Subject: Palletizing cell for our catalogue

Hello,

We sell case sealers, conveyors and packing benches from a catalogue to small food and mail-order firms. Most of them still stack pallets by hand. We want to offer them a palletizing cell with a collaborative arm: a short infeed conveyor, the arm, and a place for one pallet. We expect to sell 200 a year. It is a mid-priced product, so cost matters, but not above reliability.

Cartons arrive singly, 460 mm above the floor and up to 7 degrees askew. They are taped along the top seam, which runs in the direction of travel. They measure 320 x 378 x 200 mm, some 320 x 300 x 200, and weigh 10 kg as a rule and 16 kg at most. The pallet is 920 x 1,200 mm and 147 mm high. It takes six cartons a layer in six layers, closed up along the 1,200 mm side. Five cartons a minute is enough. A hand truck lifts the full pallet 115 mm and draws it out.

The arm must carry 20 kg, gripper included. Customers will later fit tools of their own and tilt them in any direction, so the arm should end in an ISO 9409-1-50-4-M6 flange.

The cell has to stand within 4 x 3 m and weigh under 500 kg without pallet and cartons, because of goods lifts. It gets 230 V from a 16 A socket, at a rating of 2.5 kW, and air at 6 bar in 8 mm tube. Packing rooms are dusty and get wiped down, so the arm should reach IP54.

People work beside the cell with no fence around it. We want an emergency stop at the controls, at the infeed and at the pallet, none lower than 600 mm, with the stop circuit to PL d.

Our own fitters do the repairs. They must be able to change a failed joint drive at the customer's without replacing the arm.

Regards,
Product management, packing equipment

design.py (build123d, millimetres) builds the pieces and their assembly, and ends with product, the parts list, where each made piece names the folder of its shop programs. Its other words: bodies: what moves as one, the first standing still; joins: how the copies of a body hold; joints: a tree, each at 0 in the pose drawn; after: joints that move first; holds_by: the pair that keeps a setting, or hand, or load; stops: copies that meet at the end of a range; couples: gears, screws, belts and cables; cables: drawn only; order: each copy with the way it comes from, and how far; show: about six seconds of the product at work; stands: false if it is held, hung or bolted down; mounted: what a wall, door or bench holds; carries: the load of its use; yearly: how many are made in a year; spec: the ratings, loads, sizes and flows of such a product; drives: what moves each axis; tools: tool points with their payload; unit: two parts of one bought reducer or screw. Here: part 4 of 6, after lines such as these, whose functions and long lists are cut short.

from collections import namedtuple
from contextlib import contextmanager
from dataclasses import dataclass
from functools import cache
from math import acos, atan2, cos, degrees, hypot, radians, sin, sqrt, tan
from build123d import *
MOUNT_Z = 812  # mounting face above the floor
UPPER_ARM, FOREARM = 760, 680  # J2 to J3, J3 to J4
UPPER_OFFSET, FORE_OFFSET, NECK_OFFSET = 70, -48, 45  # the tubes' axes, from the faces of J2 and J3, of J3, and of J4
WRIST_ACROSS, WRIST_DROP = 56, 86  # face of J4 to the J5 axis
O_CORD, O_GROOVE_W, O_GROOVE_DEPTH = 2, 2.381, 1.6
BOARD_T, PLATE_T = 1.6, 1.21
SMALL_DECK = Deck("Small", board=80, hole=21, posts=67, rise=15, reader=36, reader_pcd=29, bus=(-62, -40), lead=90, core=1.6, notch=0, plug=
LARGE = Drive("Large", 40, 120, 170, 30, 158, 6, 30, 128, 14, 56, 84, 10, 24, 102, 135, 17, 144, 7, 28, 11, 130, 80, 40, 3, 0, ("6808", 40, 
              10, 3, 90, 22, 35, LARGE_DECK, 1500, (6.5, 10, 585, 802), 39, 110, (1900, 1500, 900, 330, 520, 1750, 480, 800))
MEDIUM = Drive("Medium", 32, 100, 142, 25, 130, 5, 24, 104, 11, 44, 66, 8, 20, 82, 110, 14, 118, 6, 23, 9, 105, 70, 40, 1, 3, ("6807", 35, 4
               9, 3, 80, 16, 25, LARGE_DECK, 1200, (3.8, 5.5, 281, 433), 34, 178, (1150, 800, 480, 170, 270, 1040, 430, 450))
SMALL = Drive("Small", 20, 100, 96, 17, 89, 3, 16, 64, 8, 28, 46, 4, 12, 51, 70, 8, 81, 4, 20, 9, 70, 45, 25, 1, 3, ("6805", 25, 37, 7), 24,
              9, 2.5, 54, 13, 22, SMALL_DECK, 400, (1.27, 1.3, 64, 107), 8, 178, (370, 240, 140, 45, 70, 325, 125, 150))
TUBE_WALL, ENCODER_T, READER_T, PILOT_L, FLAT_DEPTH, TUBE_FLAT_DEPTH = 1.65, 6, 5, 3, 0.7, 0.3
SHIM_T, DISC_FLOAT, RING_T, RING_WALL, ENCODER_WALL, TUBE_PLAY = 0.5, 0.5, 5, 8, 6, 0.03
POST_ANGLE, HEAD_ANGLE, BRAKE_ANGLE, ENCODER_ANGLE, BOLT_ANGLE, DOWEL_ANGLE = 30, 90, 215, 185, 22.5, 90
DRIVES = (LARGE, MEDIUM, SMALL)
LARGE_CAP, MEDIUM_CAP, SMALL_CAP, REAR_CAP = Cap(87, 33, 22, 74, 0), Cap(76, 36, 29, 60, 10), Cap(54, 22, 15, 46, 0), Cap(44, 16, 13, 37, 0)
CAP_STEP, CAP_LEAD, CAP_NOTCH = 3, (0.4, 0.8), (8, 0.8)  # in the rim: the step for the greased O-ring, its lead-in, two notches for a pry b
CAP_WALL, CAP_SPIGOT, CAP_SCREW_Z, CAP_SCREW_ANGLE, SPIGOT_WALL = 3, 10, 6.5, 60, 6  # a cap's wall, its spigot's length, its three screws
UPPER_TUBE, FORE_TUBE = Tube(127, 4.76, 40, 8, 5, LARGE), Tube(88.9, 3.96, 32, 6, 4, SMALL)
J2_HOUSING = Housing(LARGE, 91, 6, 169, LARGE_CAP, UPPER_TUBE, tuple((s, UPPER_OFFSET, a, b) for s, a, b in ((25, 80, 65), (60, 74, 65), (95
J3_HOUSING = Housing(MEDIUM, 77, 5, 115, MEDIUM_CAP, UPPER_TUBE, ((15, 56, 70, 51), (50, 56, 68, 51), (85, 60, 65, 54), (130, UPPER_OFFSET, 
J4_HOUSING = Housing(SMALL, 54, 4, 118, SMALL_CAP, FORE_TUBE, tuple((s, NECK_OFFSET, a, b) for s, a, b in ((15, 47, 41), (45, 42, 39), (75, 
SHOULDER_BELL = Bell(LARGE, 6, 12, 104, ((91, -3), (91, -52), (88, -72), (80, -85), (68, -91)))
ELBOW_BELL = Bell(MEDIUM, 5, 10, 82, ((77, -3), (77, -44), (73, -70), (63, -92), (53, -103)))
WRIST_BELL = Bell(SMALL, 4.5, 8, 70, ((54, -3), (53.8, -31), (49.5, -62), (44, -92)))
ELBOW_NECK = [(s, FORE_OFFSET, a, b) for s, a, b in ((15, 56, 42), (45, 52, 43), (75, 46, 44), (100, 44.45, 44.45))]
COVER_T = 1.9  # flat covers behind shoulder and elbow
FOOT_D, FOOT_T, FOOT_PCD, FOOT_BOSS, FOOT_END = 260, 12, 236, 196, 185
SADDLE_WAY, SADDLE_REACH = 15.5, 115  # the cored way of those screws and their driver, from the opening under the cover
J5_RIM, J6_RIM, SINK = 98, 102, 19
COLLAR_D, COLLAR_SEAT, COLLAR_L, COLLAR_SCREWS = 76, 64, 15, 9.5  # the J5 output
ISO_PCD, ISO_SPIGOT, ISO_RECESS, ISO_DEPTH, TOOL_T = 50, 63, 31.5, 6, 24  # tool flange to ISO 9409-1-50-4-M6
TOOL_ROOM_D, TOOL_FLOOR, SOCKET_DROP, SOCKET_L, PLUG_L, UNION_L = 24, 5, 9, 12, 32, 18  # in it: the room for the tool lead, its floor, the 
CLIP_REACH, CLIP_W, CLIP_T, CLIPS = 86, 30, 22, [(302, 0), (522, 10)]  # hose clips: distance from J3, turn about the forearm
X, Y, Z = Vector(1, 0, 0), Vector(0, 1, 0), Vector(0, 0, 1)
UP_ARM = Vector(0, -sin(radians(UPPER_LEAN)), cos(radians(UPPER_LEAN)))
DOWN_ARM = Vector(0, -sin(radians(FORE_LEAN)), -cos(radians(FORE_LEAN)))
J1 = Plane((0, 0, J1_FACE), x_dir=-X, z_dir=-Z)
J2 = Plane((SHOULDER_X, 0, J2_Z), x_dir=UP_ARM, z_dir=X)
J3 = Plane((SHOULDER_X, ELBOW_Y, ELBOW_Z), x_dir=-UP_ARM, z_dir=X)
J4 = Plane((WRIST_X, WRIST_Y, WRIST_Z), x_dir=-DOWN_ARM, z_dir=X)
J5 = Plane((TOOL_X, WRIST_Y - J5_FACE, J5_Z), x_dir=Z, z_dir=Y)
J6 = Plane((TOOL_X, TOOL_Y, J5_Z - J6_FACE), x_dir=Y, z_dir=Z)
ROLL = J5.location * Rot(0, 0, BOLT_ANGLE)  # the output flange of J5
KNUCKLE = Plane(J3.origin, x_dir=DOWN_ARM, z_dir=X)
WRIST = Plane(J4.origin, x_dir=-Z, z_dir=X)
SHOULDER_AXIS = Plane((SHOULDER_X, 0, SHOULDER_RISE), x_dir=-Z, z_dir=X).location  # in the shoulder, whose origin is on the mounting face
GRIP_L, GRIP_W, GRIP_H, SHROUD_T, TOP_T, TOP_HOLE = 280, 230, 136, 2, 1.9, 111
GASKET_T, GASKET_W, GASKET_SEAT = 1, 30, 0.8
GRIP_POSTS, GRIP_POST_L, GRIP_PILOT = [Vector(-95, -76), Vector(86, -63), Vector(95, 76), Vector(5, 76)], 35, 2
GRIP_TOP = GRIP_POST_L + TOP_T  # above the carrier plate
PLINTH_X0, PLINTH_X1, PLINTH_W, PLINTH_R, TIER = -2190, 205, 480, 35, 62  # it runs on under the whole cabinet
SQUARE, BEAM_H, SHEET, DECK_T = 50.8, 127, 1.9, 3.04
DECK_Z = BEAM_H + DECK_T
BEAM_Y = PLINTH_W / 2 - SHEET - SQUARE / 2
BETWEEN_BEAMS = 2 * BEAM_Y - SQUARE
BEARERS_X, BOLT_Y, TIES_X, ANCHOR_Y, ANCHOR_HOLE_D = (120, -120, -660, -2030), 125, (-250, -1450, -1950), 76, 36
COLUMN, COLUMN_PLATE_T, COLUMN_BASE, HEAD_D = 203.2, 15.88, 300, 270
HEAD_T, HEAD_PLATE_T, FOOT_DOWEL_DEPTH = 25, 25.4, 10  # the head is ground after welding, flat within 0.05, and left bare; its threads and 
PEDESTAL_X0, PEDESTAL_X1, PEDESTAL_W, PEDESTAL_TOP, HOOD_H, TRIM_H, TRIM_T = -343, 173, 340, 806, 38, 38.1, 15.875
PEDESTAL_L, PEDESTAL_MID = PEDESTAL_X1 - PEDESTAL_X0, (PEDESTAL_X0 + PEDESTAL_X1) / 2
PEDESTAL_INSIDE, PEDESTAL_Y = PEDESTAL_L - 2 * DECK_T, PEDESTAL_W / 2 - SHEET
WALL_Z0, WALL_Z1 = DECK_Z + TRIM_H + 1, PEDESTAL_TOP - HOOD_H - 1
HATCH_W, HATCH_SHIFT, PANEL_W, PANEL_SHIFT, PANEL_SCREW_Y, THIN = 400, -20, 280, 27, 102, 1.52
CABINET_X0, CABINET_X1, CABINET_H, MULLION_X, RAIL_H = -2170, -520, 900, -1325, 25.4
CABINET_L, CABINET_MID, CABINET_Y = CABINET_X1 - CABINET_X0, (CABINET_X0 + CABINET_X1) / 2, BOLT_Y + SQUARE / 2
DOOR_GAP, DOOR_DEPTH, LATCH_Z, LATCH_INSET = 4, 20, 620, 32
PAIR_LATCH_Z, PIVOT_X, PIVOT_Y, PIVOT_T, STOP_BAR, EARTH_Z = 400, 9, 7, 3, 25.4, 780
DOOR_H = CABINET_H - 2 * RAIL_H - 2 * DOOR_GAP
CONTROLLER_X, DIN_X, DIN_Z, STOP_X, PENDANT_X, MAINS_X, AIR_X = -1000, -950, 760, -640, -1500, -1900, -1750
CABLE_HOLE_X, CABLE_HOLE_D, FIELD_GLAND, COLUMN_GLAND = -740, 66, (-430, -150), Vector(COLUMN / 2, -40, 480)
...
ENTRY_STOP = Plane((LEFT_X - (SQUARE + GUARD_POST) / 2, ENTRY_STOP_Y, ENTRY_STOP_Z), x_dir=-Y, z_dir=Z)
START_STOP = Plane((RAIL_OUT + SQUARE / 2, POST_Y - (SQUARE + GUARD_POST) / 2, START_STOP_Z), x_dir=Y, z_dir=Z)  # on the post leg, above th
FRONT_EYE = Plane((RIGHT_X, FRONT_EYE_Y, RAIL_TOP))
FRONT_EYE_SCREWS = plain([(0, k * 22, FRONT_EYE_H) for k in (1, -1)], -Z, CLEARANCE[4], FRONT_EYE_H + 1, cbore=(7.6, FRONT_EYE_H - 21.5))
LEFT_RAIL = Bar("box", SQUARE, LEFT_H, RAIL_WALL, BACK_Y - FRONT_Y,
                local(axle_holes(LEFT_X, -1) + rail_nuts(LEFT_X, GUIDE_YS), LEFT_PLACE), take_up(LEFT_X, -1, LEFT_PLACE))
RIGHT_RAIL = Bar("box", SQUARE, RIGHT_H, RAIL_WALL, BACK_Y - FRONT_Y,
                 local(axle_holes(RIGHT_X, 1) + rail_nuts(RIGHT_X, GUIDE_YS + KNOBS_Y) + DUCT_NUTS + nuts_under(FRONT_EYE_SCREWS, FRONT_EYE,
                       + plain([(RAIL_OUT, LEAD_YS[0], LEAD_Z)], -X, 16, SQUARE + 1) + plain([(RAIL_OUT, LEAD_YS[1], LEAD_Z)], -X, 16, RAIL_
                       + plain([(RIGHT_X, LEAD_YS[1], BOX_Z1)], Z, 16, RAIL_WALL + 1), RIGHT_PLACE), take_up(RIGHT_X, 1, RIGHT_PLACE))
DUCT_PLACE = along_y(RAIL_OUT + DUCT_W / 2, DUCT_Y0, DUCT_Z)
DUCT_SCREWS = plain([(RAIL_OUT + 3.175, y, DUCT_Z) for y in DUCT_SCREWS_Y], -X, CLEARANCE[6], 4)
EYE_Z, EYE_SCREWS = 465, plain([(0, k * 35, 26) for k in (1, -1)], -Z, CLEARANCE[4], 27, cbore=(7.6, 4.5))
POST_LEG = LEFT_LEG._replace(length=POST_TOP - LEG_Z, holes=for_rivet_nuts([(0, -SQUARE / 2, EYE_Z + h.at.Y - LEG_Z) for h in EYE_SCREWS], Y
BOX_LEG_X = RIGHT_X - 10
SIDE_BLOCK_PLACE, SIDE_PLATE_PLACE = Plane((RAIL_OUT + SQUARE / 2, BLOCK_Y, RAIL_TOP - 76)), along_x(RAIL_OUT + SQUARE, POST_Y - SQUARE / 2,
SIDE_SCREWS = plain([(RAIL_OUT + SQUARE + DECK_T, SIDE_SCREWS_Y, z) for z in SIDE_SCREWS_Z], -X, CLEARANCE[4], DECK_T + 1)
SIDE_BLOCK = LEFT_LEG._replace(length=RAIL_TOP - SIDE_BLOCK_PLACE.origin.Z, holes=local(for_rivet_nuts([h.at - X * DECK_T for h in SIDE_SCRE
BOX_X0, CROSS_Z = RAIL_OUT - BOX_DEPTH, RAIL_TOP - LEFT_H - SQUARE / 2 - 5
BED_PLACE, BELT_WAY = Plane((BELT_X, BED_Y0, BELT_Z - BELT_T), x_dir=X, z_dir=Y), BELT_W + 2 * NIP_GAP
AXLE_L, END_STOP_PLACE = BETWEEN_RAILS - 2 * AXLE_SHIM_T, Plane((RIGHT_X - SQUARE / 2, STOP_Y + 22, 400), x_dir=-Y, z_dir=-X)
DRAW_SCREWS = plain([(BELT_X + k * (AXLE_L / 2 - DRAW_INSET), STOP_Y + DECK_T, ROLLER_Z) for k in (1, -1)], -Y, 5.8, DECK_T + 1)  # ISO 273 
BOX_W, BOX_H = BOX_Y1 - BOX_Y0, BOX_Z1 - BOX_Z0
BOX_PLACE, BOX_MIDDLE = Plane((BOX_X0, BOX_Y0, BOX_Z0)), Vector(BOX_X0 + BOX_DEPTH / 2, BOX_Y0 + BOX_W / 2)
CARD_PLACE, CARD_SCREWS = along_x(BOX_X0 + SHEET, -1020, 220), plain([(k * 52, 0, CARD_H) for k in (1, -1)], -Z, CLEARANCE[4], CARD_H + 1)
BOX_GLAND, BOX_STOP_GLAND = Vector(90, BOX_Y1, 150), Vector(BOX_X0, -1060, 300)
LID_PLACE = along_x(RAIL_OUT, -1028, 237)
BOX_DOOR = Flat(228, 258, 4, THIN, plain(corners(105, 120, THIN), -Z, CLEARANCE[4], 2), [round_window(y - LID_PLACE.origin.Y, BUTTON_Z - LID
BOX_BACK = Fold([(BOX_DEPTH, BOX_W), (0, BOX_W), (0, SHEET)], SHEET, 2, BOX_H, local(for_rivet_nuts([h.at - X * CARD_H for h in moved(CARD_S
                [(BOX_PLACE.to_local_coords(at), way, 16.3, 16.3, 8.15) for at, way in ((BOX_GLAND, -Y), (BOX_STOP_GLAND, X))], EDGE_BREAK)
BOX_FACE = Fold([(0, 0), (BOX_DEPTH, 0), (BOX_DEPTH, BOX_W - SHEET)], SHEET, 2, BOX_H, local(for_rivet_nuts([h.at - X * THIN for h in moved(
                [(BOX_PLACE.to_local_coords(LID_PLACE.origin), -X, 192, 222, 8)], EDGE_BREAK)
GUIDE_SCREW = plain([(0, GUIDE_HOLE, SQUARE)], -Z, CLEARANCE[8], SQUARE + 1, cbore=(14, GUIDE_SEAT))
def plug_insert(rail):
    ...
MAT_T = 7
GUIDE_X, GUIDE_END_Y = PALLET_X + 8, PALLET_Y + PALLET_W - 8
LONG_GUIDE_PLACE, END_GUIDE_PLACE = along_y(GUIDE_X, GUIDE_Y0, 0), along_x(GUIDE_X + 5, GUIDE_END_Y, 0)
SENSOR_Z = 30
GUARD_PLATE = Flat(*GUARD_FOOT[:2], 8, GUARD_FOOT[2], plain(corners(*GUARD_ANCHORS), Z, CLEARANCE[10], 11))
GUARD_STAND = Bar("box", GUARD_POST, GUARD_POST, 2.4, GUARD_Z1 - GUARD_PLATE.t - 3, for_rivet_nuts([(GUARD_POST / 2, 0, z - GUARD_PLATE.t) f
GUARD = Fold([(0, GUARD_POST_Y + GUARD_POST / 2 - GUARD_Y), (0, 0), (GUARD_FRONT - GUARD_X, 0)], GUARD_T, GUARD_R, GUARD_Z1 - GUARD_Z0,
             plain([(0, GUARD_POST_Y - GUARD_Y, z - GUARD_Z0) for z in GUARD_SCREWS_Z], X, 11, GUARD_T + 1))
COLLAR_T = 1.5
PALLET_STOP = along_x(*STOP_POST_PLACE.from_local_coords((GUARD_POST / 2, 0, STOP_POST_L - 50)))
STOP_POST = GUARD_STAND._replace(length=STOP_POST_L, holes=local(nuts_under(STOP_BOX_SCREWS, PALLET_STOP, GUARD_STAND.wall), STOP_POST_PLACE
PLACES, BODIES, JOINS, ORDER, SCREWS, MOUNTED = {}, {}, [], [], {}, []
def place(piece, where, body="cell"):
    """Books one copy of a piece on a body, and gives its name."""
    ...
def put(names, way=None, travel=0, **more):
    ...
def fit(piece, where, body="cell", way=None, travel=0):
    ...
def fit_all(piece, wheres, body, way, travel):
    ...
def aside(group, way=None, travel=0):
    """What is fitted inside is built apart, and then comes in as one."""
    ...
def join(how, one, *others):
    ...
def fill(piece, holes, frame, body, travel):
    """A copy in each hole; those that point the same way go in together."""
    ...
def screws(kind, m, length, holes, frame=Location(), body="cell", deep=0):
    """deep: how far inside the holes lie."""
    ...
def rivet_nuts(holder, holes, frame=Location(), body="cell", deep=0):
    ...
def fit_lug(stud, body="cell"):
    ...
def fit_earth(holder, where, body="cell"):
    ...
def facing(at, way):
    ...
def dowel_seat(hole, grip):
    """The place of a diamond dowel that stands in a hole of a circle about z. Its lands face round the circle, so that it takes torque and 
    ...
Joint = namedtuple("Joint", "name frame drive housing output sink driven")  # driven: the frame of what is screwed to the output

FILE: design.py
AXES = [Joint("J1", J1, LARGE, "cell", "shoulder", FOOT_SINK, J1), Joint("J2", J2, LARGE, "upper arm", "shoulder", 0, Plane(Pos(0, 0, MOUNT_Z) * SHOULDER_AXIS)),
        Joint("J3", J3, MEDIUM, "upper arm", "forearm", 0, KNUCKLE), Joint("J4", J4, SMALL, "forearm", "wrist", 0, WRIST),
        Joint("J5", J5, SMALL, "wrist", "drum", SINK, Plane(ROLL)), Joint("J6", J6, SMALL, "drum", "tool", SINK, J6)]
MOTORS, GEARS, GRIP_SEATS = {}, {}, {}


def fit_drive(j):
    """Builds a cartridge, slides it into its housing from the output side, and screws it home."""
    d, at, up, still, rotor = j.drive, j.frame.location, j.frame.z_dir, j.housing, j.name + " rotor"
    name = lambda what: f"{d.name} {what}"
    with aside(j.name + " drive", -up, d.plate_z + j.sink + 40):
        case = fit(name("drive case"), at, still)
        stator = fit(name("stator"), at, still, up, 60)
        with aside(j.name + " rotor", up, 110):
            shaft = fit(name("rotor shaft"), at, rotor)
            magnets = fit(name("magnet ring"), at, rotor, up, 100)
            for z, way in ((d.front_z, -up), (d.rear_z, up)):
                rings = put([place(name("bearing inner ring"), at * Pos(0, 0, z), rotor), place(name("bearing outer ring"), at * Pos(0, 0, z), still)], way, 60)
                join("press", shaft, rings[0])
            join("press", shaft, fit(name("shaft seal"), at * Pos(0, 0, d.gear_z), rotor, -up, 10))
        fit(name("bearing shim"), at * Pos(0, 0, d.rear_z + d.bearing[3]), still, up, 60)
        shield = fit(name("bearing shield"), at, still, up, 60)
        if d is SMALL:
            join("press", shield, fit("Lead bush", at * Pos(polar(d.lead_r, d.deck.lead, d.brake_z)), still, up, 30))
        screws("Cap", d.shield_m, {3: 16, 2.5: 14}[d.shield_m], shield_screws(d), at, still)
        generator = fit(name("wave generator"), at, rotor, -up, 60)
        join("press", shaft, generator)  # with the shaft's rear end backed, so that the bearings take no force
        flexspline, hub, _, ring = put([place(name("flexspline"), at, j.output), place(name("output ring"), j.driven, j.output),
                                        place(name("circular spline"), at, still), place(name("output bearing"), at, still)], -up, 60)
        join("press", ring, *fit_all(name("ring dowel"), [at * dowel_seat(h, d.ring_grip) for h in ring_dowels(d, -d.flange, Z, 0)], still, up, 40))
        seats = [j.driven.location * dowel_seat(h, d.hub_grip) for h in hub_dowels(d, 0)]
        join("press", hub, *fit_all(name("output dowel"), seats, j.output, -up, 30))
        tube = fit(name("cable tube"), at, j.output, up, d.shaft_end - d.out_z + 10)
        rear = at * Pos(0, 0, d.shaft_end - d.tube_bearing[3])
        inner, outer = put([place(name("tube bearing inner ring"), rear, j.output), place(name("tube bearing outer ring"), rear, rotor)], up, 40)
        join("press", shaft, outer)
        put([place(name("brake disc"), at, rotor), place(name("brake"), at, still)], up, 90)
        screws("Cap", 3, {22: 25, 16: 20, 13: 16}[d.brake_l], brake_screws(d), at, still)
        code_ring = fit(name("encoder ring"), at, rotor, up, 40)
        fit(name("encoder head"), at, still, up, 40)
        screws("Cap", 2.5, 8, head_screws(d), at, still)
        fit_all(f"Standoff {d.post_l}", [at * Pos(p.X, p.Y, d.brake_z) for p in board_holes(d.deck)], still, up, 50)
        fit(name("drive board"), at * Pos(0, 0, d.board_z), still, up, 30)
        fit_all(f"Standoff {d.deck.rise}", [at * Pos(p.X, p.Y, d.board_z + BOARD_T) for p in board_holes(d.deck)], still, up, 30)
        fit(name("absolute ring"), at, j.output, up, 30)
        screws("Set", 2.5, 8, [h._replace(at=h.at + h.along * (RING_WALL + TUBE_FLAT_DEPTH - 8)) for h in ring_thread(d)], at, j.output)
        join("press", tube, fit(name("tube liner"), at, j.output, up, d.tube_end - d.out_z + 10))
        plate = at * Pos(0, 0, d.plate_z)
        with aside(j.name + " cable plate", up, 20):
            holder = fit(f"{d.deck.name} cable plate", plate, still)
            fit(f"{d.deck.name} absolute reader", plate, still, -up, 15)
            screws("Button", 3, 6, reader_screws(d.deck), plate, still)
        screws("Button", 3, 6, plate_screws(d.deck), plate, still)
    screws("Cap", d.ring_m, {6: 45, 5: 35, 3: 25}[d.ring_m], ring_screws(d), at, still)
    fit(name("face seal"), at * Pos(0, 0, -j.sink), still, -up, 60)
    join("glue", case, stator)  # retaining compound: a press fit in aluminium would let go when the motor is warm
    join("glue", shaft, magnets, code_ring)  # medium strength under the encoder ring and on the tube, so that a puller takes them off cold
    join("glue", tube, hub, inner)
    MOTORS[j.name], GEARS[j.name], GRIP_SEATS[j.name] = [stator, magnets], [generator, flexspline], (holder, tube)


def fit_cable_grip(j):
    """Clamps the lines to the housing's side of a joint, short of their plugs."""
    join("press", GRIP_SEATS[j.name][0], fit(j.drive.name + " cable grip", j.frame.offset(j.drive.plate_z + PLATE_T), j.housing, j.frame.z_dir, 40))


def fit_tube_grip(j):
    """Clamps them to the output, with 2 of slack: they twist only inside the liner."""
    mouth = j.frame.location * Pos(0, 0, j.drive.out_z - PILOT_L) * Rot(180, 0, 0)
    join("press", GRIP_SEATS[j.name][1], fit(j.drive.name + " tube grip", mouth, j.output, -j.frame.z_dir, 80))


def fit_bridge(rows, tube, frame, body):
    at = frame.location * neck_end(rows, tube) * Pos(0, 0, tube.spigot)
    bridge = fit(tube.drive.name + " cable bridge", at, body, frame.x_dir, 20)
    screws("Button", 3, 6, bridge_screws(tube), at, body)
    join("press", bridge, fit(tube.drive.name + " cable grip", at * Pos(0, 0, PLATE_T), body, frame.x_dir, 20))


def fit_cap(piece, cap, rim, body):
    up = Plane(rim).z_dir
    fit(f"Cap seal {2 * (cap.r - CAP_WALL)}", rim * Pos(0, 0, CAP_STEP - 1.2), body, up, cap.height)
    fit(piece, rim, body, up, cap.height + 20)
    screws("Sealing", 3, 8, cap_holes(cap), rim, body)


def fit_cover(piece, b, frame, body):
    at = frame * Pos(0, 0, b.curve[-1][1] - COVER_T)
    fit(f"Cover seal {cover_seal(b)}", at * Pos(0, 0, COVER_T + O_GROOVE_DEPTH / 2), body, -Plane(at).z_dir, 20)
    fit(piece, at, body, -Plane(at).z_dir, 20)
    screws("Sealing", 3, 8, cover(b).holes, at, body)


def fit_housing(piece, j, h, way):
    """A housing with its drive and its cable bridge."""
    with aside(j.name + " joint", way, h.tube.spigot + 20):
        housing = fit(piece, j.frame, j.housing)
        fit_drive(j)
        fit_bridge(h.neck, h.tube, j.frame, j.housing)
    return housing


def close_joint(j, piece, cap, rim):
    """A cap goes on when the next link is joined, and that link's lines are plugged in under it."""
    fit_cable_grip(j)
    fit_cap(piece, cap, j.frame.location * Pos(0, 0, rim), j.housing)


def build_plinth():
    with aside("plinth"):
        rear = fit("Plinth beam", along_x(PLINTH_X0 + PLINTH_R, BEAM_Y, BEAM_H / 2))
        across = [fit("Plinth end beam", along_y(x, -BETWEEN_BEAMS / 2, BEAM_H / 2), "cell", -Y, 30) for x in (PLINTH_X0 + SHEET + SQUARE / 2, PLINTH_X1 - SHEET - SQUARE / 2)]
        across += fit_all("Floor tie", [along_y(x, -BETWEEN_BEAMS / 2, FLOOR_TIE.h / 2) for x in TIES_X], "cell", -Y, 30)
        across += fit_all("Bearer", [along_y(x, -BETWEEN_BEAMS / 2, BEAM_H - BEARER.h / 2) for x in BEARERS_X], "cell", -Y, 30)
        front = fit("Plinth beam", along_x(PLINTH_X0 + PLINTH_R, -BEAM_Y, BEAM_H / 2), "cell", -Y, 30)
        skirts = [fit("Plinth skirt", Plane((x, 0, z), x_dir=k * Y, z_dir=Z), "cell", k * X, PLINTH_L / 2 + 10) for x, k in ((PLINTH_X1, 1), (PLINTH_X0, -1)) for z in (1, BEAM_H - TIER)]
    for beam in (rear, front):
        join("weld", beam, *across, *skirts)
    MOUNTED.extend(across[2:5])  # the floor ties take the site's M12 anchors
    with aside("deck", Z, 20):
        deck = fit("Deck", DECK_PLACE)
        rivet_nuts(deck, DECK_NUTS)
        fit_earth(deck, DECK_STUD)
        join("press", deck, fit("Deck bush", Pos(CABLE_HOLE_X, 0, DECK_Z), "cell", Z, 20))
        fit_through_panel("Cable gland", "Lock nut M16", (*FIELD_GLAND, DECK_Z), Z, DECK_T)

def build_pedestal():
    with aside("column", Z, 20):
        foot = fit("Column foot", Pos(0, 0, DECK_Z))
        column = fit("Column", Pos(0, 0, DECK_Z + COLUMN_PLATE_T), "cell", Z, 20)
        join("weld", column, foot, fit("Column head", Pos(0, 0, MOUNT_Z - HEAD_T), "cell", Z, 20))
    screws("Cap", 12, 40, COLUMN_FOOT.holes, Pos(0, 0, DECK_Z))
    fit("Cable gland", facing(COLUMN_GLAND, X), "cell", X, 20)
    ends = [Plane((x - k * DECK_T, 0, DECK_Z), x_dir=k * Y, z_dir=k * X) for x, k in ((PEDESTAL_X1, 1), (PEDESTAL_X0, -1))]
    trims = [along_x(PEDESTAL_X0 + DECK_T, k * TRIM_Y, DECK_Z + TRIM_H / 2) for k in (1, -1)]
    with aside("pedestal frame", Z, MOUNT_Z):
        hood = fit("Pedestal hood", Plane((PEDESTAL_X0, 0, PEDESTAL_TOP), x_dir=-Y, z_dir=X))
        plates = fit_all("Pedestal end", ends, "cell", -Z, 60)
        bars = fit_all("Pedestal trim", trims, "cell", -Z, 60)
    for plate in plates:
        join("weld", plate, hood, *bars)
    for trim in trims:
        screws("Cap", 6, 50, TRIM.holes, trim)
    for k in (1, -1):
        wall = Plane((PEDESTAL_MID, -k * PEDESTAL_Y, WALL_Z0), x_dir=k * X, z_dir=Z)
        hatch = Plane(wall.from_local_coords((HATCH_SHIFT, 0, WALL_H / 2)), x_dir=k * X, z_dir=-k * Y)
        with aside("front wall" if k > 0 else "rear wall", -k * Y, 100):
            rivet_nuts(fit("Pedestal wall", wall), WALL.holes, wall)
        fit("Pedestal hatch", hatch, "cell", -k * Y, 20)
        screws("Button", 4, 10, HATCH.holes, hatch)
    for end in ends:
        panel = end.location * Pos(PANEL_SHIFT, WALL_Z0 - DECK_Z + WALL_H / 2, DECK_T)
        fit("Pedestal panel", panel, "cell", end.z_dir, 20)
        screws("Button", 4, 14, SIDE_PANEL.holes, panel)


def fit_through_panel(piece, nut, at, way, t):
    """A gland, fitting or button from outside a panel, and its nut from inside."""
    fit(piece, facing(at, way), "cell", way, 70)
    fit(nut, facing(Vector(at) - way * t, -way), "cell", -way, 60)


DOOR_POSTS = ("Cabinet front post-1", "Cabinet mullion-1", "Cabinet mullion-1")


def build_cabinet():
    fit("Controller", Pos(CONTROLLER_X, 0, DECK_Z), "cell", Z, 20)
    screws("Cap", 6, 16, CONTROLLER_SCREWS, Pos(CONTROLLER_X, 0, DECK_Z))
    fit_lug(CONTROLLER_STUD)
    heights = [DECK_Z + z for z in BACK_RAILS_Z]
    sills, tops = ([along_x(CABINET_X0 + SQUARE, k * BOLT_Y, z) for k in (-1, 1)] for z in heights)
    with aside("cabinet", Z, 340):
        ends = []
        for x, out in ((CABINET_X0 + SQUARE / 2, -1), (CABINET_X1 - SQUARE / 2, 1)):
            if ends:
                rails = [fit(piece, at, "cell", X, 30) for piece, at in zip(("Cabinet sill", "Cabinet rear sill", "Cabinet top rail", "Cabinet rear rail"), sills + tops)]
            with aside(f"cabinet end {len(ends) + 1}", X if ends else None, 30):
                front = fit("Cabinet front post", Pos(x, -BOLT_Y, DECK_Z))
                ties = fit_all("Cabinet tie", [along_y(x, -CABINET_TIE.length / 2, z) for z in heights], "cell", Y, 30)
                rear = fit("Cabinet rear post", Pos(x, BOLT_Y, DECK_Z), "cell", Y, 30)
                side = fit("Cabinet side", Plane((x + out * (SQUARE / 2 - 6), 0, DECK_Z + CABINET_H / 2), x_dir=out * Y, z_dir=out * X), "cell", out * X, 30)
            ends.append((front, rear))
            for post in (front, rear):
                join("weld", post, *ties, side)
        for front, rear in ends:
            join("weld", front, *rails[0::2])
            join("weld", rear, *rails[1::2])
        mullion = fit("Cabinet mullion", Pos(MULLION_X, -BOLT_Y, DECK_Z + RAIL_H), "cell", -Y, 70)
        join("weld", mullion, *rails[0::2])
        stiffener = fit("Back stiffener", STIFFENER_PLACE, "cell", Y, 70)
        join("weld", stiffener, *rails[1::2])
        join("weld", fit("Cabinet roof", Pos(CABINET_MID, 0, DECK_Z + CABINET_H), "cell", Z, 20), *rails[2:])
        for x in (PAIR_X, CABINET_X1 - SQUARE - STOP_BAR / 2):
            join("weld", fit("Door stop", Pos(x, DOOR_DEPTH + STOP_BAR / 2 - CABINET_Y, DECK_Z + RAIL_H), "cell", -Y, 70), *rails[0::2])
        for door in DOORS:
            ends_of_axis = (Pos(pivot(door) - Z * DOOR_GAP), Pos(pivot(door) + Z * (DOOR_H + DOOR_GAP)) * Rot(0, 180, 0))
            pins, blocks = zip(*(put([place("Hinge pin", at), place("Hinge block", at, door.name)], -Y, 60) for at in ends_of_axis))
            join("weld", fit(door.piece, Pos(door.x, -CABINET_Y, DOOR_Z), door.name, -Y, 40), *blocks)
            JOINS.extend([pin, rail, "weld"] for pin, rail in zip(pins, rails[0::2]))
    for sill in sills:
        screws("Cap", 12, 25, SILL_SCREWS, sill, deep=RAIL_H)
    for x, (_, post) in zip((CABINET_X0 + SQUARE / 2, CABINET_X1 - SQUARE / 2), ends):
        rivet_nuts(post, REAR_POST.holes, Pos(x, BOLT_Y, DECK_Z))
    for holder, holes, at in ((rails[1], RAIL_NUTS, sills[1]), (rails[3], RAIL_NUTS, tops[1]), (stiffener, STIFFENER.holes, STIFFENER_PLACE)):
        rivet_nuts(holder, holes, at)
    fit_earth(mullion, FRAME_STUD)
    for door, post in zip(DOORS, DOOR_POSTS):
        latch, turning = latch_place(door), door.name + " latch"
        put([place("Door latch", latch, door.name), place("Latch spindle", latch, turning)], -Y, 70)
        fit("Lock nut M16", Plane(latch.origin + Y * THIN, x_dir=Z, z_dir=Y), door.name, Y, 60)
        fit("Latch cam", latch.offset(-CAM_DEPTH - 3), turning, Y, 20)
        screws("Button", 5, 8, plain([(0, 0, -CAM_DEPTH - 3)], Z, 5, 3), latch, turning)
        for holder, stud, body in zip((door.piece + "-1", post), door_studs(door), (door.name, "cell")):
            fit_earth(holder, stud, body)
    rail = Plane((DIN_X, CABINET_Y, DIN_Z), x_dir=X, z_dir=-Y)
    with aside("back panel", Y, 150):
        back = fit("Cabinet back", BACK_PLACE)
        rivet_nuts(back, HOLDER_NUTS)
        fit_earth(back, BACK_STUD)
        din = fit("DIN rail", rail, "cell", -Y, 20)
        screws("Button", 4, 8, DIN_SCREWS)
        fill("Lock nut M4", DIN_HOLES, rail, "cell", 10)
        for piece, x, _, _ in DIN_UNITS:
            join("clamp", din, fit(piece, rail.location * Pos(x, 0, 0), "cell", X, DIN_L))
        fit_through_panel("Stop button", "Button nut", (STOP_X, BACK_OUT, STOP_Z), Y, THIN)
        for x in GLANDS_X:
            fit_through_panel("Cable gland", "Lock nut M16", (x, BACK_OUT, GLAND_Z), Y, THIN)
        fit_through_panel("Air fitting", "Lock nut M16", (AIR_X, BACK_OUT, GLAND_Z), Y, THIN)
        holder = fit("Pendant holder", Pos(PENDANT_X, BACK_OUT, HOLDER_Z), "cell", Y, 20)
        screws("Button", 4, 10, HOLDER_HOLES, Pos(PENDANT_X, BACK_OUT, HOLDER_Z))
    screws("Button", 4, 10, BACK_SCREWS)
    fit("Mains plug", PLUG_PLACE, "cell", Z, 20)
    join("rests", fit("Teach pendant", Plane((PENDANT_X, BACK_OUT + 7, HOLDER_Z + 102), x_dir=-X, z_dir=Y), "cell", Z, 100), holder)


def build_arm():
    j1, j2, j3, j4, j5, j6 = AXES
    for piece, h in zip(("Foot dowel", "Foot diamond dowel"), plain(on_head(FOOT_DOWELS), Z, 8, 0)):  # the foot has no pilot: the round one places it, the other turns it
        join("press", "Column head-1", fit(piece, Pos(0, 0, MOUNT_Z - HEAD_T) * dowel_seat(h, FOOT_DOWEL_DEPTH), "cell", Z, 30))
    with aside("foot", Z, 300):
        fit("Foot", J1)
        fit_drive(j1)
        fit("Base output flange", J1, "shoulder", Z, 50)
        screws("Cap", 10, 25, DISH_SCREWS, J1, "shoulder")
        fit_cable_grip(j1)
        fit_tube_grip(j1)
        end = J1.location * Pos(0, 0, FOOT_END)
        with aside("connector plate", -Z, 20):
            fit("Connector plate", end)
            for piece, nut, port in zip(("Base connector", "Foot air fitting"), ("Lock nut M25", "Lock nut M16"), moved(BASE_PORTS, end)):
                fit_through_panel(piece, nut, port.at, -Z, DECK_T)
        screws("Button", 4, 10, CONNECTOR_PLATE.holes[:4], end)
    screws("Cap", 10, 25, FOOT_BOLTS, J1)
    fit_all("Foot socket", [Plane(h.at, x_dir=(h.at.X, h.at.Y, 0), z_dir=Z) for h in moved(FOOT_SOCKETS, J1.location)], "cell", Z, 40)
    join("press", "Base output flange-1", *fit_all("Turntable dowel", [Pos(0, 0, MOUNT_Z) * dowel_seat(h, DISH_DOWEL_DEPTH) for h in TURNTABLE_DOWELS], "shoulder", Z, 30))
    fit("Shoulder", Pos(0, 0, MOUNT_Z), "shoulder", Z, 40)
    screws("Flush", 6, 25, TURNTABLE_SCREWS, Pos(0, 0, MOUNT_Z), "shoulder")
    screws("Flush", 6, 25, SADDLE_SCREWS, Pos(0, 0, MOUNT_Z), "shoulder", SADDLE_REACH)

    with aside("upper arm", X, 60):
        at = J2.location * neck_end(J2_HOUSING.neck, UPPER_TUBE)
        tube = fit("Upper arm tube", at, "upper arm")
        join("glue", tube, fit_housing("Shoulder housing", j2, J2_HOUSING, -UP_ARM), fit_housing("Elbow housing", j3, J3_HOUSING, UP_ARM))  # epoxy, with the screws
        screws("Flush", 5, 12, UPPER_BAR.holes, at, "upper arm")
        fill("Vent plug", VENT_PORT, J2, "upper arm", 15)
    screws("Cap", 10, 25, output_screws(SHOULDER_BELL), Pos(0, 0, MOUNT_Z) * SHOULDER_AXIS, "shoulder", 45)
    fit_tube_grip(j2)
    fit_cover("Shoulder cover", SHOULDER_BELL, Pos(0, 0, MOUNT_Z) * SHOULDER_AXIS, "shoulder")
    close_joint(j2, "Large cap", LARGE_CAP, J2_HOUSING.rim)

    with aside("forearm", -X, 60):
        at = KNUCKLE.location * neck_end(ELBOW_NECK, FORE_TUBE)
        tube = fit("Forearm tube", at, "forearm")
        with aside("knuckle", -DOWN_ARM, 60):
            knuckle = fit("Elbow knuckle", KNUCKLE, "forearm")
            fit_bridge(ELBOW_NECK, FORE_TUBE, KNUCKLE, "forearm")
        join("glue", tube, knuckle, fit_housing("Wrist pitch housing", j4, J4_HOUSING, DOWN_ARM))
        screws("Flush", 4, 10, FORE_BAR.holes[:2 * FORE_TUBE.screws], at, "forearm")
        port = moved(ELBOW_PORT, KNUCKLE.location)[0]
        fit("Elbow hose fitting", facing(port.at, -port.along), "forearm", -port.along, 20)
        for clip in CLIP_PLACES:
            fit("Hose clip", clip, "forearm", Plane(clip).x_dir, 30)
            screws("Cap", 4, 14, CLIP_SCREW, clip, "forearm")
    screws("Cap", 8, 20, output_screws(ELBOW_BELL), KNUCKLE, "forearm", 65)
    fit_tube_grip(j3)
    fit_cover("Elbow cover", ELBOW_BELL, KNUCKLE.location, "forearm")
    close_joint(j3, "Medium cap", MEDIUM_CAP, J3_HOUSING.rim)

    with aside("wrist", -X, 50):
        fit("Wrist housing", WRIST, "wrist")
        fit_drive(j5)
        fit("Roll output flange", ROLL, "drum", -Y, 20)
        screws("Cap", 4, 16, sunk_screws(COLLAR_L), ROLL, "drum")
    screws("Cap", 4, 16, output_screws(WRIST_BELL), WRIST, "wrist", 75)
    fit_tube_grip(j4)
    fit_cap("Rear cap", REAR_CAP, WRIST.location * REAR_RIM, "wrist")
    close_joint(j4, "Small cap", SMALL_CAP, J4_HOUSING.rim)
    fit_tube_grip(j5)

    with aside("drum", -Y, 40):
        fit("Tool housing", J6, "drum")
        fit_drive(j6)
        fit("Tool flange", J6, "tool", -Z, 20)
        screws("Cap", 4, 16, sunk_screws(TOOL_T), J6, "tool")
        fill("Tool socket", SOCKET_THREAD, J6, "tool", SOCKET_L)
        fill("Rotary union", UNION_THREAD, J6, "tool", 20)
        fit("Drum hose fitting", J6.location * Pos(DRUM_PORT[0].at), "drum", Z, 30)
        close_joint(j6, "White cap", SMALL_CAP, J6_RIM)
    screws("Flush", 4, 12, COLLAR_HOLES, J6, "drum")
    close_joint(j5, "White cap", SMALL_CAP, J5_RIM)


CLIP_PLACES = [KNUCKLE.location * neck_end(ELBOW_NECK, FORE_TUBE) * Pos(0, 0, s - ELBOW_NECK[-1][0] - CLIP_T / 2) * Rot(0, 0, 90 - turn) for s, turn in CLIPS]


def build_gripper():
    with aside("gripper", -Z, 60):
        carrier = fit("Carrier plate", GRIPPER, "tool")
        join("press", carrier, fit("Tool dowel", GRIPPER * Pos(TOOL_DOWEL), "tool", Z, 20))
        fit("Chamber gasket", CHAMBER * Pos(0, 0, CHAMBER_TOP - (GASKET_T + GASKET_SEAT) / 2), "tool", -Z, 10)
        fit("Vacuum chamber", CHAMBER, "tool", -Z, 20)
        screws("Cap", 4, 20, CHAMBER_SCREWS, CHAMBER, "tool")
        fit_all("Gripper post", [GRIPPER * Pos(p) for p in GRIP_POSTS], "tool", Z, 30)
        fit("Sense fitting", CHAMBER * Pos(SENSE_AT), "tool", Z, 20)
        fit("Ejector", CHAMBER * Pos(EJECTOR_AT), "tool", -Z, 20)
        fit_all("Suction cup", [CHAMBER * Pos(p) for p in CUPS], "tool", -Z, 20)
        rivet_nuts(fit("Gripper top plate", GRIPPER * TOP_PLACE.location, "tool", Z, 40), TOP_NUTS, GRIPPER, "tool")
        fit("Gripper top cover", GRIPPER * Pos(0, 0, GRIP_TOP), "tool", Z, 20)
        screws("Button", 4, 10, COVER_SCREWS, GRIPPER * Pos(0, 0, GRIP_TOP), "tool")
        fit("Vacuum switch", GRIPPER * Pos(SWITCH_AT), "tool", Z, 20)
        screws("Cap", 3, 14, SWITCH_SCREWS, GRIPPER * Pos(SWITCH_AT), "tool")
    screws("Cap", 6, 16, TOOL_SCREWS, GRIPPER, "tool")
    put([place("Tool plug", J6.location * facing(SOCKET_AT - X * 1.5, -X).location, "tool")], path=[[0, -12, 0], [-110, 0, 0]])
    for half in SHROUD_PLACES:
        fit("Gripper shroud", GRIPPER * half.location, "tool", -half.y_dir, GRIP_L / 2)
        screws("Button", 3, 10, SHROUD_SCREWS, GRIPPER * half.location, "tool")


def fit_stop_station(frame):
    fit("Stop box", frame, "cell", frame.z_dir, 20)
    screws("Cap", 4, 30, STOP_BOX_SCREWS, frame)
    fit("Stop button", frame.offset(STOP_BOX_H), "cell", frame.z_dir, 60)

def build_conveyor():
    post_x, inside = RAIL_OUT + SQUARE / 2, LEFT_X + SQUARE / 2
    legs = [("Left leg", LEFT_X, FRONT_LEG_Y), ("Left leg", LEFT_X, BACK_LEG_Y), ("Rear leg", RIGHT_X, BACK_LEG_Y), ("Post leg", post_x, POST_Y)]
    with aside("conveyor", -Y, 100):
        left = fit("Left rail", LEFT_PLACE)
        bed = fit("Belt bed", BED_PLACE, "cell", X, 20)
        join("weld", bed, *fit_all("Nip guard", [along_x(x, 0, 0) for x in (BELT_X + BELT_WAY / 2, BELT_X - BELT_WAY / 2 - SHEET)], "cell", -Z, 20))
        stop = fit("End stop", END_STOP_PLACE, "cell", X, 20)
        right = fit("Right rail", RIGHT_PLACE, "cell", X, 20)
        join("weld", left, bed, stop)
        join("weld", right, bed, stop)
        posts = [fit(piece, Pos(x, y, LEG_Z), "cell", -Z if x < post_x else X, 20) for piece, x, y in legs]
        for post, rail, (_, x, y) in zip(posts, (left, left, right, right), legs):
            join("weld", post, rail, fit("Foot plate", Pos(x, y, LEG_Z - FOOT_PLATE_T), "cell", -Z, 20))
        join("weld", fit("Rear cross member", along_x(inside, BACK_LEG_Y, CROSS_Z), "cell", Y, 70), *posts[1:3])
        join("weld", fit("Left brace", along_y(LEFT_X, FRONT_LEG_Y + SQUARE / 2, 140), "cell", -X, 60), *posts[:2])
        join("weld", fit("Right brace", along_y(RAIL_OUT, POST_Y + SQUARE / 2, 120), "cell", -Z, 120), *posts[2:])
        with aside("control box", -Z, 20):
            face = fit("Control box face", BOX_PLACE)
            box = fit("Control box back", BOX_PLACE, "cell", Y, BOX_W + 10)
            floor = fit("Control box floor", Pos(BOX_MIDDLE + Z * BOX_Z0), "cell", -Z, 20)
            top = fit("Control box top", Pos(BOX_MIDDLE + Z * (BOX_Z1 - SHEET)), "cell", Z, 20)
            leg = fit("Box leg", Pos(BOX_LEG_X, BOX_LEG_Y, LEG_Z - FOOT_PLATE_T), "cell", -Z, BOX_H + 10)
        join("weld", face, box, right)
        for plate in (floor, top):
            join("weld", plate, face, box, leg)
        join("weld", fit("Front cross member", along_x(inside, FRONT_LEG_Y, CROSS_Z), "cell", -Y, 100), posts[0], box)
        for station, holder, way in ((ENTRY_STOP, left, -X), (START_STOP, posts[3], -Y)):
            stand = fit("Entry stop post", station.offset(ENTRY_POST_Z - ENTRY_STOP_Z), "cell", way, 20)
            join("weld", stand, holder, fit("Stop plate", station.offset(-STOP_PLATE_T), "cell", Z, 20))
        block = fit("Side block", SIDE_BLOCK_PLACE, "cell", X, 20)
        join("weld", block, right)
        rivet_nuts(block, SIDE_BLOCK.holes, SIDE_BLOCK_PLACE)
        join("weld", fit("Side plate", SIDE_PLATE_PLACE, "cell", X, 20), posts[3])
        screws("Button", 4, 14, SIDE_SCREWS)
        feet = [(x, y) for _, x, y in legs] + [(BOX_LEG_X, BOX_LEG_Y)]
        fit_all("Foot nut", [Pos(x, y, LEG_Z - FOOT_PLATE_T - 8) for x, y in feet], "cell", -Z, 20)
        MOUNTED.extend(fit_all("Levelling foot", [Pos(x, y, 0) * Rot(0, 0, LUG_ANGLE) for x, y in feet], "cell", -Z, 70))  # their lugs take the site's M10 anchors
    for holder, holes, frame, deep in ((left, LEFT_RAIL.holes, LEFT_PLACE, 0), (right, RIGHT_RAIL.holes, RIGHT_PLACE, 0), (posts[3], POST_LEG.holes, Pos(post_x, POST_Y, LEG_Z), 0),
                                       (face, BOX_FACE.holes, BOX_PLACE, 0), (box, BOX_BACK.holes, BOX_PLACE, BOX_DEPTH)):
        rivet_nuts(holder, holes, frame, deep=deep)
    for rail, plane, piece, bar in ((left, LEFT_PLACE, "Left rail plug", LEFT_RAIL), (right, RIGHT_PLACE, "Right rail plug", RIGHT_RAIL)):
        front = plane.location * Rot(0, 180, 0)
        join("press", rail, fit(piece, front, "cell", -Y, 20), fit(piece, plane.location * Pos(0, 0, bar.length), "cell", Y, 20))
        screws("Button", 8, 12, plug_insert(bar), front)  # for the link strap of the line that feeds the conveyor
    join("press", posts[3], fit("Post plug", Pos(post_x, POST_Y, POST_TOP), "cell", Z, 20))
    for (y, z), name, end in zip(ROLLERS, ("Motor", "Idler", "Entry"), (-1, 1, -1)):
        put([place(name + " roller", along_x(BELT_X, y, z), name.lower() + " roller"), place(name + " axle", along_x(BELT_X, y, z))], path=[[0, 0, -64], [0, 120 * end, 0]])
    for x, side in ((LEFT_X, -1), (RIGHT_X, 1)):
        fit_all("Axle shim", [facing(h.at + h.along * SQUARE, h.along) for h in axle_screws(x, side)], "cell", -Z, 50)
        fit_all("Axle sleeve", [facing(h.at, h.along) for h in axle_screws(x, side)], "cell", side * X, 60)
        screws("Button", 8, 65, axle_screws(x, side))
    put([place("Belt", along_x(BELT_X, (DRIVE_Y + IDLER_Y) / 2, ROLLER_Z))], in_place="threaded")  # round the rollers and the bed, then laced
    screws("Cap", 5, 45, DRAW_SCREWS)
    fit("Front eye", FRONT_EYE, "cell", Z, 20)
    screws("Cap", 4, 30, FRONT_EYE_SCREWS, FRONT_EYE)
    fit_stop_station(ENTRY_STOP)
    fit_stop_station(START_STOP)
    for x in (LEFT_X, RIGHT_X):
        fit("Side guide", Pos(x, FRONT_Y, RAIL_TOP), "cell", Z, 20)
        screws("Cap", 8, 55, GUIDE_SCREW + [GUIDE_SCREW[0]._replace(at=Vector(0, GUIDE_YS[0] - FRONT_Y, SQUARE))] * (x == RIGHT_X), Pos(x, FRONT_Y, RAIL_TOP))
    fit("Guide knob", Pos(LEFT_X, GUIDE_YS[0], RAIL_TOP + SQUARE), "cell", Z, 70)
    fence_top = RAIL_TOP + SPACER_L + FENCE_T
    fit_all("Spacer", [Pos(RIGHT_X, y, RAIL_TOP) for y in KNOBS_Y], "cell", Z, 20)
    fit("Guide fence", Pos(RIGHT_X - FENCE_INSET, (FENCE_Y0 + FENCE_Y1) / 2, RAIL_TOP + SPACER_L), "cell", Z, 20)
    fit("Spacer", Pos(RIGHT_X, KNOBS_Y[1], fence_top), "cell", Z, 20)
    fit("Tall knob", Pos(RIGHT_X, KNOBS_Y[0], fence_top), "cell", Z, 80)
    fit("Fence knob", Pos(RIGHT_X, KNOBS_Y[1], fence_top + SPACER_L), "cell", Z, 130)
    eye = Plane((post_x, POST_Y - SQUARE / 2, EYE_Z), x_dir=X, z_dir=-Y)
    fit("Photo eye", eye, "cell", -Y, 20)
    screws("Cap", 4, 30, EYE_SCREWS, eye)
    bushes = [fit(piece, facing((RAIL_OUT, y, LEAD_Z), X), "cell", X, 60) for piece, y in zip(("Long cable bush", "Cable bush"), LEAD_YS)]
    join("press", right, *bushes, *put([place("Cable bush", facing((RIGHT_X, LEAD_YS[1], BOX_Z1 - SHEET), -Z))], path=[[0, 0, -70], [60, 0, 0]]))
    join("press", fit("Cable duct", DUCT_PLACE, "cell", X, 20), fit("Duct plug", DUCT_PLACE.location * Rot(0, 180, 0), "cell", -Y, 20))
    screws("Button", 6, 16, DUCT_SCREWS, deep=DUCT_W)
    fit("Roller drive card", CARD_PLACE, "cell", X, BOX_DEPTH + 20)
    screws("Cap", 4, 30, CARD_SCREWS, CARD_PLACE)
    fit_through_panel("Cable gland", "Lock nut M16", BOX_GLAND, Y, SHEET)
    fit_through_panel("Cable gland", "Lock nut M16", BOX_STOP_GLAND, -X, SHEET)
    with aside("control box door", X, 70):
        fit("Control box door", LID_PLACE)
        for y in BUTTONS_Y:
            fit_through_panel("Push button", "Button nut", (RAIL_OUT + THIN, y, BUTTON_Z), X, THIN)
    screws("Button", 4, 10, BOX_DOOR.holes, LID_PLACE)
    join("rests", fit("Waiting carton", Pos(*WAITING_AT, BELT_Z), "cell", Z, 20), "Belt-1")


def fit_stand(piece, bar, at, shift=0):
    """A post on a floor plate, which takes four of the site's M10 anchors. A lean of 350 N at the top pulls 1.9 kN on each of two."""
    stand = Pos(at.X, at.Y, GUARD_PLATE.t)
    with aside(piece.lower(), Z, 20):
        plate = fit("Guard plate", Pos(at.X + shift, at.Y, 0))
        post = fit(piece, stand, "cell", Z, 20)
    join("weld", plate, post)
    join("press", post, fit("Guard post plug", stand * Pos(0, 0, bar.length), "cell", Z, 20))
    rivet_nuts(post, bar.holes, stand)
    MOUNTED.append(plate)


def build_pallet_place():
    join("press", "Deck-1", *fit_all("Deck plug", [Pos(x, k * ANCHOR_Y, DECK_Z) for x in TIES_X[1:] for k in (1, -1)], "cell", Z, 20))  # in the cabinet, once the plinth is anchored
    fit_stand("Guard post", GUARD_STAND, Vector(GUARD_X - GUARD_POST / 2, GUARD_POST_Y), GUARD_FOOT_SHIFT)
    fit_stand("Stop post", STOP_POST, STOP_POST_AT)
    fit_stop_station(PALLET_STOP)
    MOUNTED.extend([fit("Pallet guide", LONG_GUIDE_PLACE, "cell", Z, 60), fit("Pallet end guide", END_GUIDE_PLACE, "cell", Z, 60)])  # on the site's M8 anchors
    fit_all("Pallet sensor", [facing((GUIDE_X, y, SENSOR_Z), X) for y in SENSORS_Y], "cell", -X, 20)
    fit_all("Sensor nut", [facing((GUIDE_X - ANGLE_T, y, SENSOR_Z), -X) for y in SENSORS_Y], "cell", -X, 60)
    guard = Pos(GUARD_X, GUARD_Y, GUARD_Z0)
    fit("Guard", guard, "cell", X, 20)
    fit_all("Guard collar", [guard * facing(h.at, X).location for h in GUARD.holes], "cell", X, 20)
    screws("Button", 6, 20, [h._replace(at=h.at + X * (GUARD_T + COLLAR_T), along=-X) for h in GUARD.holes], guard)
    middle = (PALLET_X + PALLET_L / 2, PALLET_Y + PALLET_W / 2)
    pallet, = put([place("Pallet", Pos(*middle, 0))], path=[[0, 0, TRUCK_LIFT], [PALLET_L, 0, 0]])
    below = [fit("Pallet mat", Pos(*middle, PALLET_H - MAT_T), "cell", Z, 20)] * (len(STACK_X) * len(STACK_Y))
    join("rests", below[0], pallet)
    for k in range(LAYERS):
        layer = fit_all("Carton", [Pos(x, y, PALLET_H + k * CARTON[2]) * Rot(0, 0, 90) for x in STACK_X for y in STACK_Y], "cell", Z, 20)
        JOINS.extend([upper, lower, "rests"] for upper, lower in zip(layer, below))
        below = layer


for stage in (build_plinth, build_pedestal, build_cabinet, build_arm, build_gripper, build_conveyor, build_pallet_place):
    stage()


def copies(piece, shape):
    return [where * shape for where in PLACES[piece]]


# ================================================================ cables and air lines
def run(d, finish, *points):
    """A line through (body, point) corners, each rounded to a little over three diameters."""
    bodies, spots = [b for b, _ in points], [Vector(p) for _, p in points]
    ways = [(b - a).normalized() for a, b in zip(spots, spots[1:])]
    through = [[bodies[0], spots[0], ways[0]]]
    for k in range(1, len(spots) - 1):
        back = 3.3 * d * tan(radians(ways[k - 1].get_angle(ways[k])) / 2)
        for at, way in ((spots[k] - ways[k - 1] * back, ways[k - 1]), (spots[k] + ways[k] * back, ways[k])):
            if (at - through[-1][1]).dot(way) > 0.5:
                through.append([bodies[k], at, way])
    through.append([bodies[-1], spots[-1], ways[-1]])
    return {"d": d, "finish": finish, "through": [[b, list(at), list(way)] for b, at, way in through]}


def slack(d, finish, *points):
    """A hose that swings freely through (body, point) places, or (body, point, way) where it is held."""
    spots = [Vector(p[1]) for p in points]
    ways = [p[2] if p[2:] else (spots[k + 1] - spots[k - 1]).normalized() for k, p in enumerate(points)]
    return {"d": d, "finish": finish, "through": [[p[0], list(at), list(way)] for p, at, way in zip(points, spots, ways)]}


def on(body, frame, *points):
    at = frame.location if isinstance(frame, Plane) else frame
    return [(body, (at * Pos(p)).position) for p in points]


CORES, BUS_D, TOOL_LEAD_D = (5, 5, 4, 2.6, 2.6, 2.6), 3, 2.4  # the silicone cores that bring 48 V to J1 ... J6, of 6, 4 and 1.5 mm2; the CAN lead; six fine cores to the tool socket
# Where CAN, minus, plus and the air line lie in the bundle that a grip closes on; in J6, the tool lead and the air line.
LANES = {LARGE: [Vector(-1.5, -3.9), Vector(2.4, -2.6), Vector(2.4, 2.6), Vector(-2.7, 0.6)], MEDIUM: [Vector(3, 0), Vector(1.6, -2.9), Vector(1.6, 2.9), Vector(-1.5, 0)],
         SMALL: [Vector(-1.7, 0), Vector(1.2, -1.4), Vector(1.2, 1.4)]}
TOOL_LANES, SIDE_BY_SIDE = (Vector(-2, 0), Vector(1.2, 0)), (-4.7, -1.6, 1.3)


def plug_r(d):
    return d.deck.board / 2 - 8


def plugs(d, side):
    """CAN, minus and plus, all on top of the board, under the cap: coming in (-1) or going on (1)."""
    k, z, pitch = d.deck, d.board_z + 6, (SMALL_DECK if d is MEDIUM and side > 0 else d.deck).power_pitch
    return [polar(k.board / 2 - 6.5, k.bus[side > 0], z), *(Vector(plug_r(d), side * k.power + i * pitch / 2, z) for i in (-1, 1))]


def arch_z(d):
    """Where the lines arch over the cable plate."""
    return d.plate_z + {LARGE: 21, MEDIUM: 19, SMALL: 11}[d]


def out_of(j, plug):
    return on(j.housing, j.frame, plug, (plug.X, plug.Y, arch_z(j.drive)))


def through_bore(j, plug, lane):
    """From a plug, over the cable plate and down through its grip to the output."""
    return out_of(j, plug) + on(j.housing, j.frame, lane + Z * arch_z(j.drive)) + on(j.output, j.frame, lane)


def past_board(j, plug):
    """Up between the board's edge and the housing's wall, and over into a plug. The cores lie along that wall before the cartridge slides in."""
    d = j.drive
    gap, turn = {LARGE: (14, 20), MEDIUM: (4.5, 24), SMALL: (2.7, 28)}[d]
    edge, top = polar(d.deck.board / 2 + gap, degrees(atan2(plug.Y, plug.X)) + turn), d.plate_z + 11
    return on(j.housing, j.frame, edge + Z * (d.board_z - 12), edge + Z * top, (plug.X, plug.Y, top), plug)


def abreast(lane, corners):
    """One line of a bundle whose middle runs through these (body, point) corners; lane: its offset where it starts."""
    spots = [p for _, p in corners]
    out = [(corners[0][0], spots[0] + lane)]
    for before, (body, at), after in zip(spots, corners[1:], spots[2:]):
        way = (at - before).normalized()
        mitre = (way + (after - at).normalized()).normalized()
        out.append((body, at + lane - way * lane.dot(mitre) / way.dot(mitre)))
        lane = lane - mitre * 2 * lane.dot(mitre)
    return [*out, (corners[-1][0], spots[-1] + lane)]


def through_shoulder(lane, top):
    """From over J1's cable plate, through the slot in the saddle's floor, to a height over J2's."""
    middle = (on("cell", J1, Z * arch_z(LARGE)) + on("shoulder", J1, Vector()) + on("shoulder", Location(), (0, 0, 833), (-60, 0, 833), (-84, 0, 861))
              + on("shoulder", J2, Z * -66, Vector()) + on("upper arm", J2, Z * top))
    return abreast(J1.from_local_coords(lane) - J1.origin, middle)


def along_tube(body, frame, offset, lane, *distances):
    """Along an arm's tube, through the grips in its cable bridges."""
    return on(body, frame, *((s, lane.X, offset + lane.Y) for s in distances))


def harness(k, finish):
    """One line of the harness from the base to J6: CAN (0), minus (1) or plus (2). Each link has its own length of it, with a plug at each end."""
    j1, j2, j3, j4, j5, j6 = AXES
    into, onward = (lambda j: plugs(j.drive, -1)[k]), (lambda j: plugs(j.drive, 1)[k])
    (large, medium, small), flat, first = (LANES[d][k] for d in DRIVES), SIDE_BY_SIDE[k], into(j1)
    links = [on("cell", J1, (POWER_PORT, 5.2 * k - 5.2, FOOT_END - 5), (POWER_PORT, 5.2 * k - 5.2, FOOT_END - 16), (first.X, first.Y, LARGE.plate_z + 3), first),
             out_of(j1, onward(j1)) + through_shoulder(large, arch_z(LARGE)) + out_of(j2, into(j2))[::-1],
             past_board(j2, onward(j2))[::-1] + along_tube("upper arm", J2, UPPER_OFFSET, large, 125, UPPER_ARM - 130) + on("upper arm", J3, (85, -2 * flat, 75)) + past_board(j3, into(j3)),
             through_bore(j3, onward(j3), medium) + on("forearm", J3, medium - Z * 66) + on("forearm", KNUCKLE, (70, flat, -66))
             + along_tube("forearm", KNUCKLE, FORE_OFFSET, small, 112, FOREARM - 125) + on("forearm", J4, (90, flat, NECK_OFFSET), (58, flat, 58)) + past_board(j4, into(j4)),
             through_bore(j4, onward(j4), small) + on("wrist", J4, small - Z * WRIST_ACROSS) + on("wrist", J5, (43.5, flat, 22), (43.5, flat, 45)) + past_board(j5, into(j5)),
             through_bore(j5, onward(j5), small) + on("drum", J5, small - Z * 35) + past_board(j6, into(j6))]
    return [run(core if k else BUS_D, finish, *points) for core, points in zip(CORES, links)]


def motor_lead(j, phase):
    """Through the shield to its pin: under the board, or through the board's notch and over into the plug on top."""
    d, k = j.drive, j.drive.deck
    off, pin, top = polar(0.6 * k.core, 150 + 120 * phase), Vector((phase - 1) * k.pitch, k.plug, d.board_z), 25 + k.core * phase
    over = [notch_middle(k) + off + Z * (d.board_z + z) for z in (-3, top)] + [pin + Z * top, pin + Z * BOARD_T] if k.notch else [pin]
    return run(k.core, "red plastic", *on(j.housing, j.frame, *(polar(d.lead_r, k.lead, z) + off for z in (d.stator_z + d.stator_l, d.brake_z + 5)), *over))


def joint_leads(j):
    d, lead = j.drive, lambda size, colour, *points: run(size, colour, *on(j.housing, j.frame, *points))
    edge, reader, pair = d.deck.board / 2 - 7, d.deck.reader / 2, (BRAKE_ANGLE - 2, BRAKE_ANGLE + 2)
    return [*(motor_lead(j, phase) for phase in range(3)),
            *(lead(1.5, "blue plastic", polar(d.brake / 2, a, d.brake_z + 5), polar(edge, a, d.brake_z + 9), polar(edge, a, d.board_z)) for a in pair),
            lead(1.5, "grey plastic", polar(d.brake / 2, ENCODER_ANGLE, d.encoder_z + 3), polar(edge, ENCODER_ANGLE, d.board_z)),
            *(lead(1.2, "white plastic", polar(reader, a, d.plate_z - 3), polar(reader + 6, a, d.plate_z - 5), polar(reader + 8, a, d.board_z + BOARD_T)) for a in pair)]
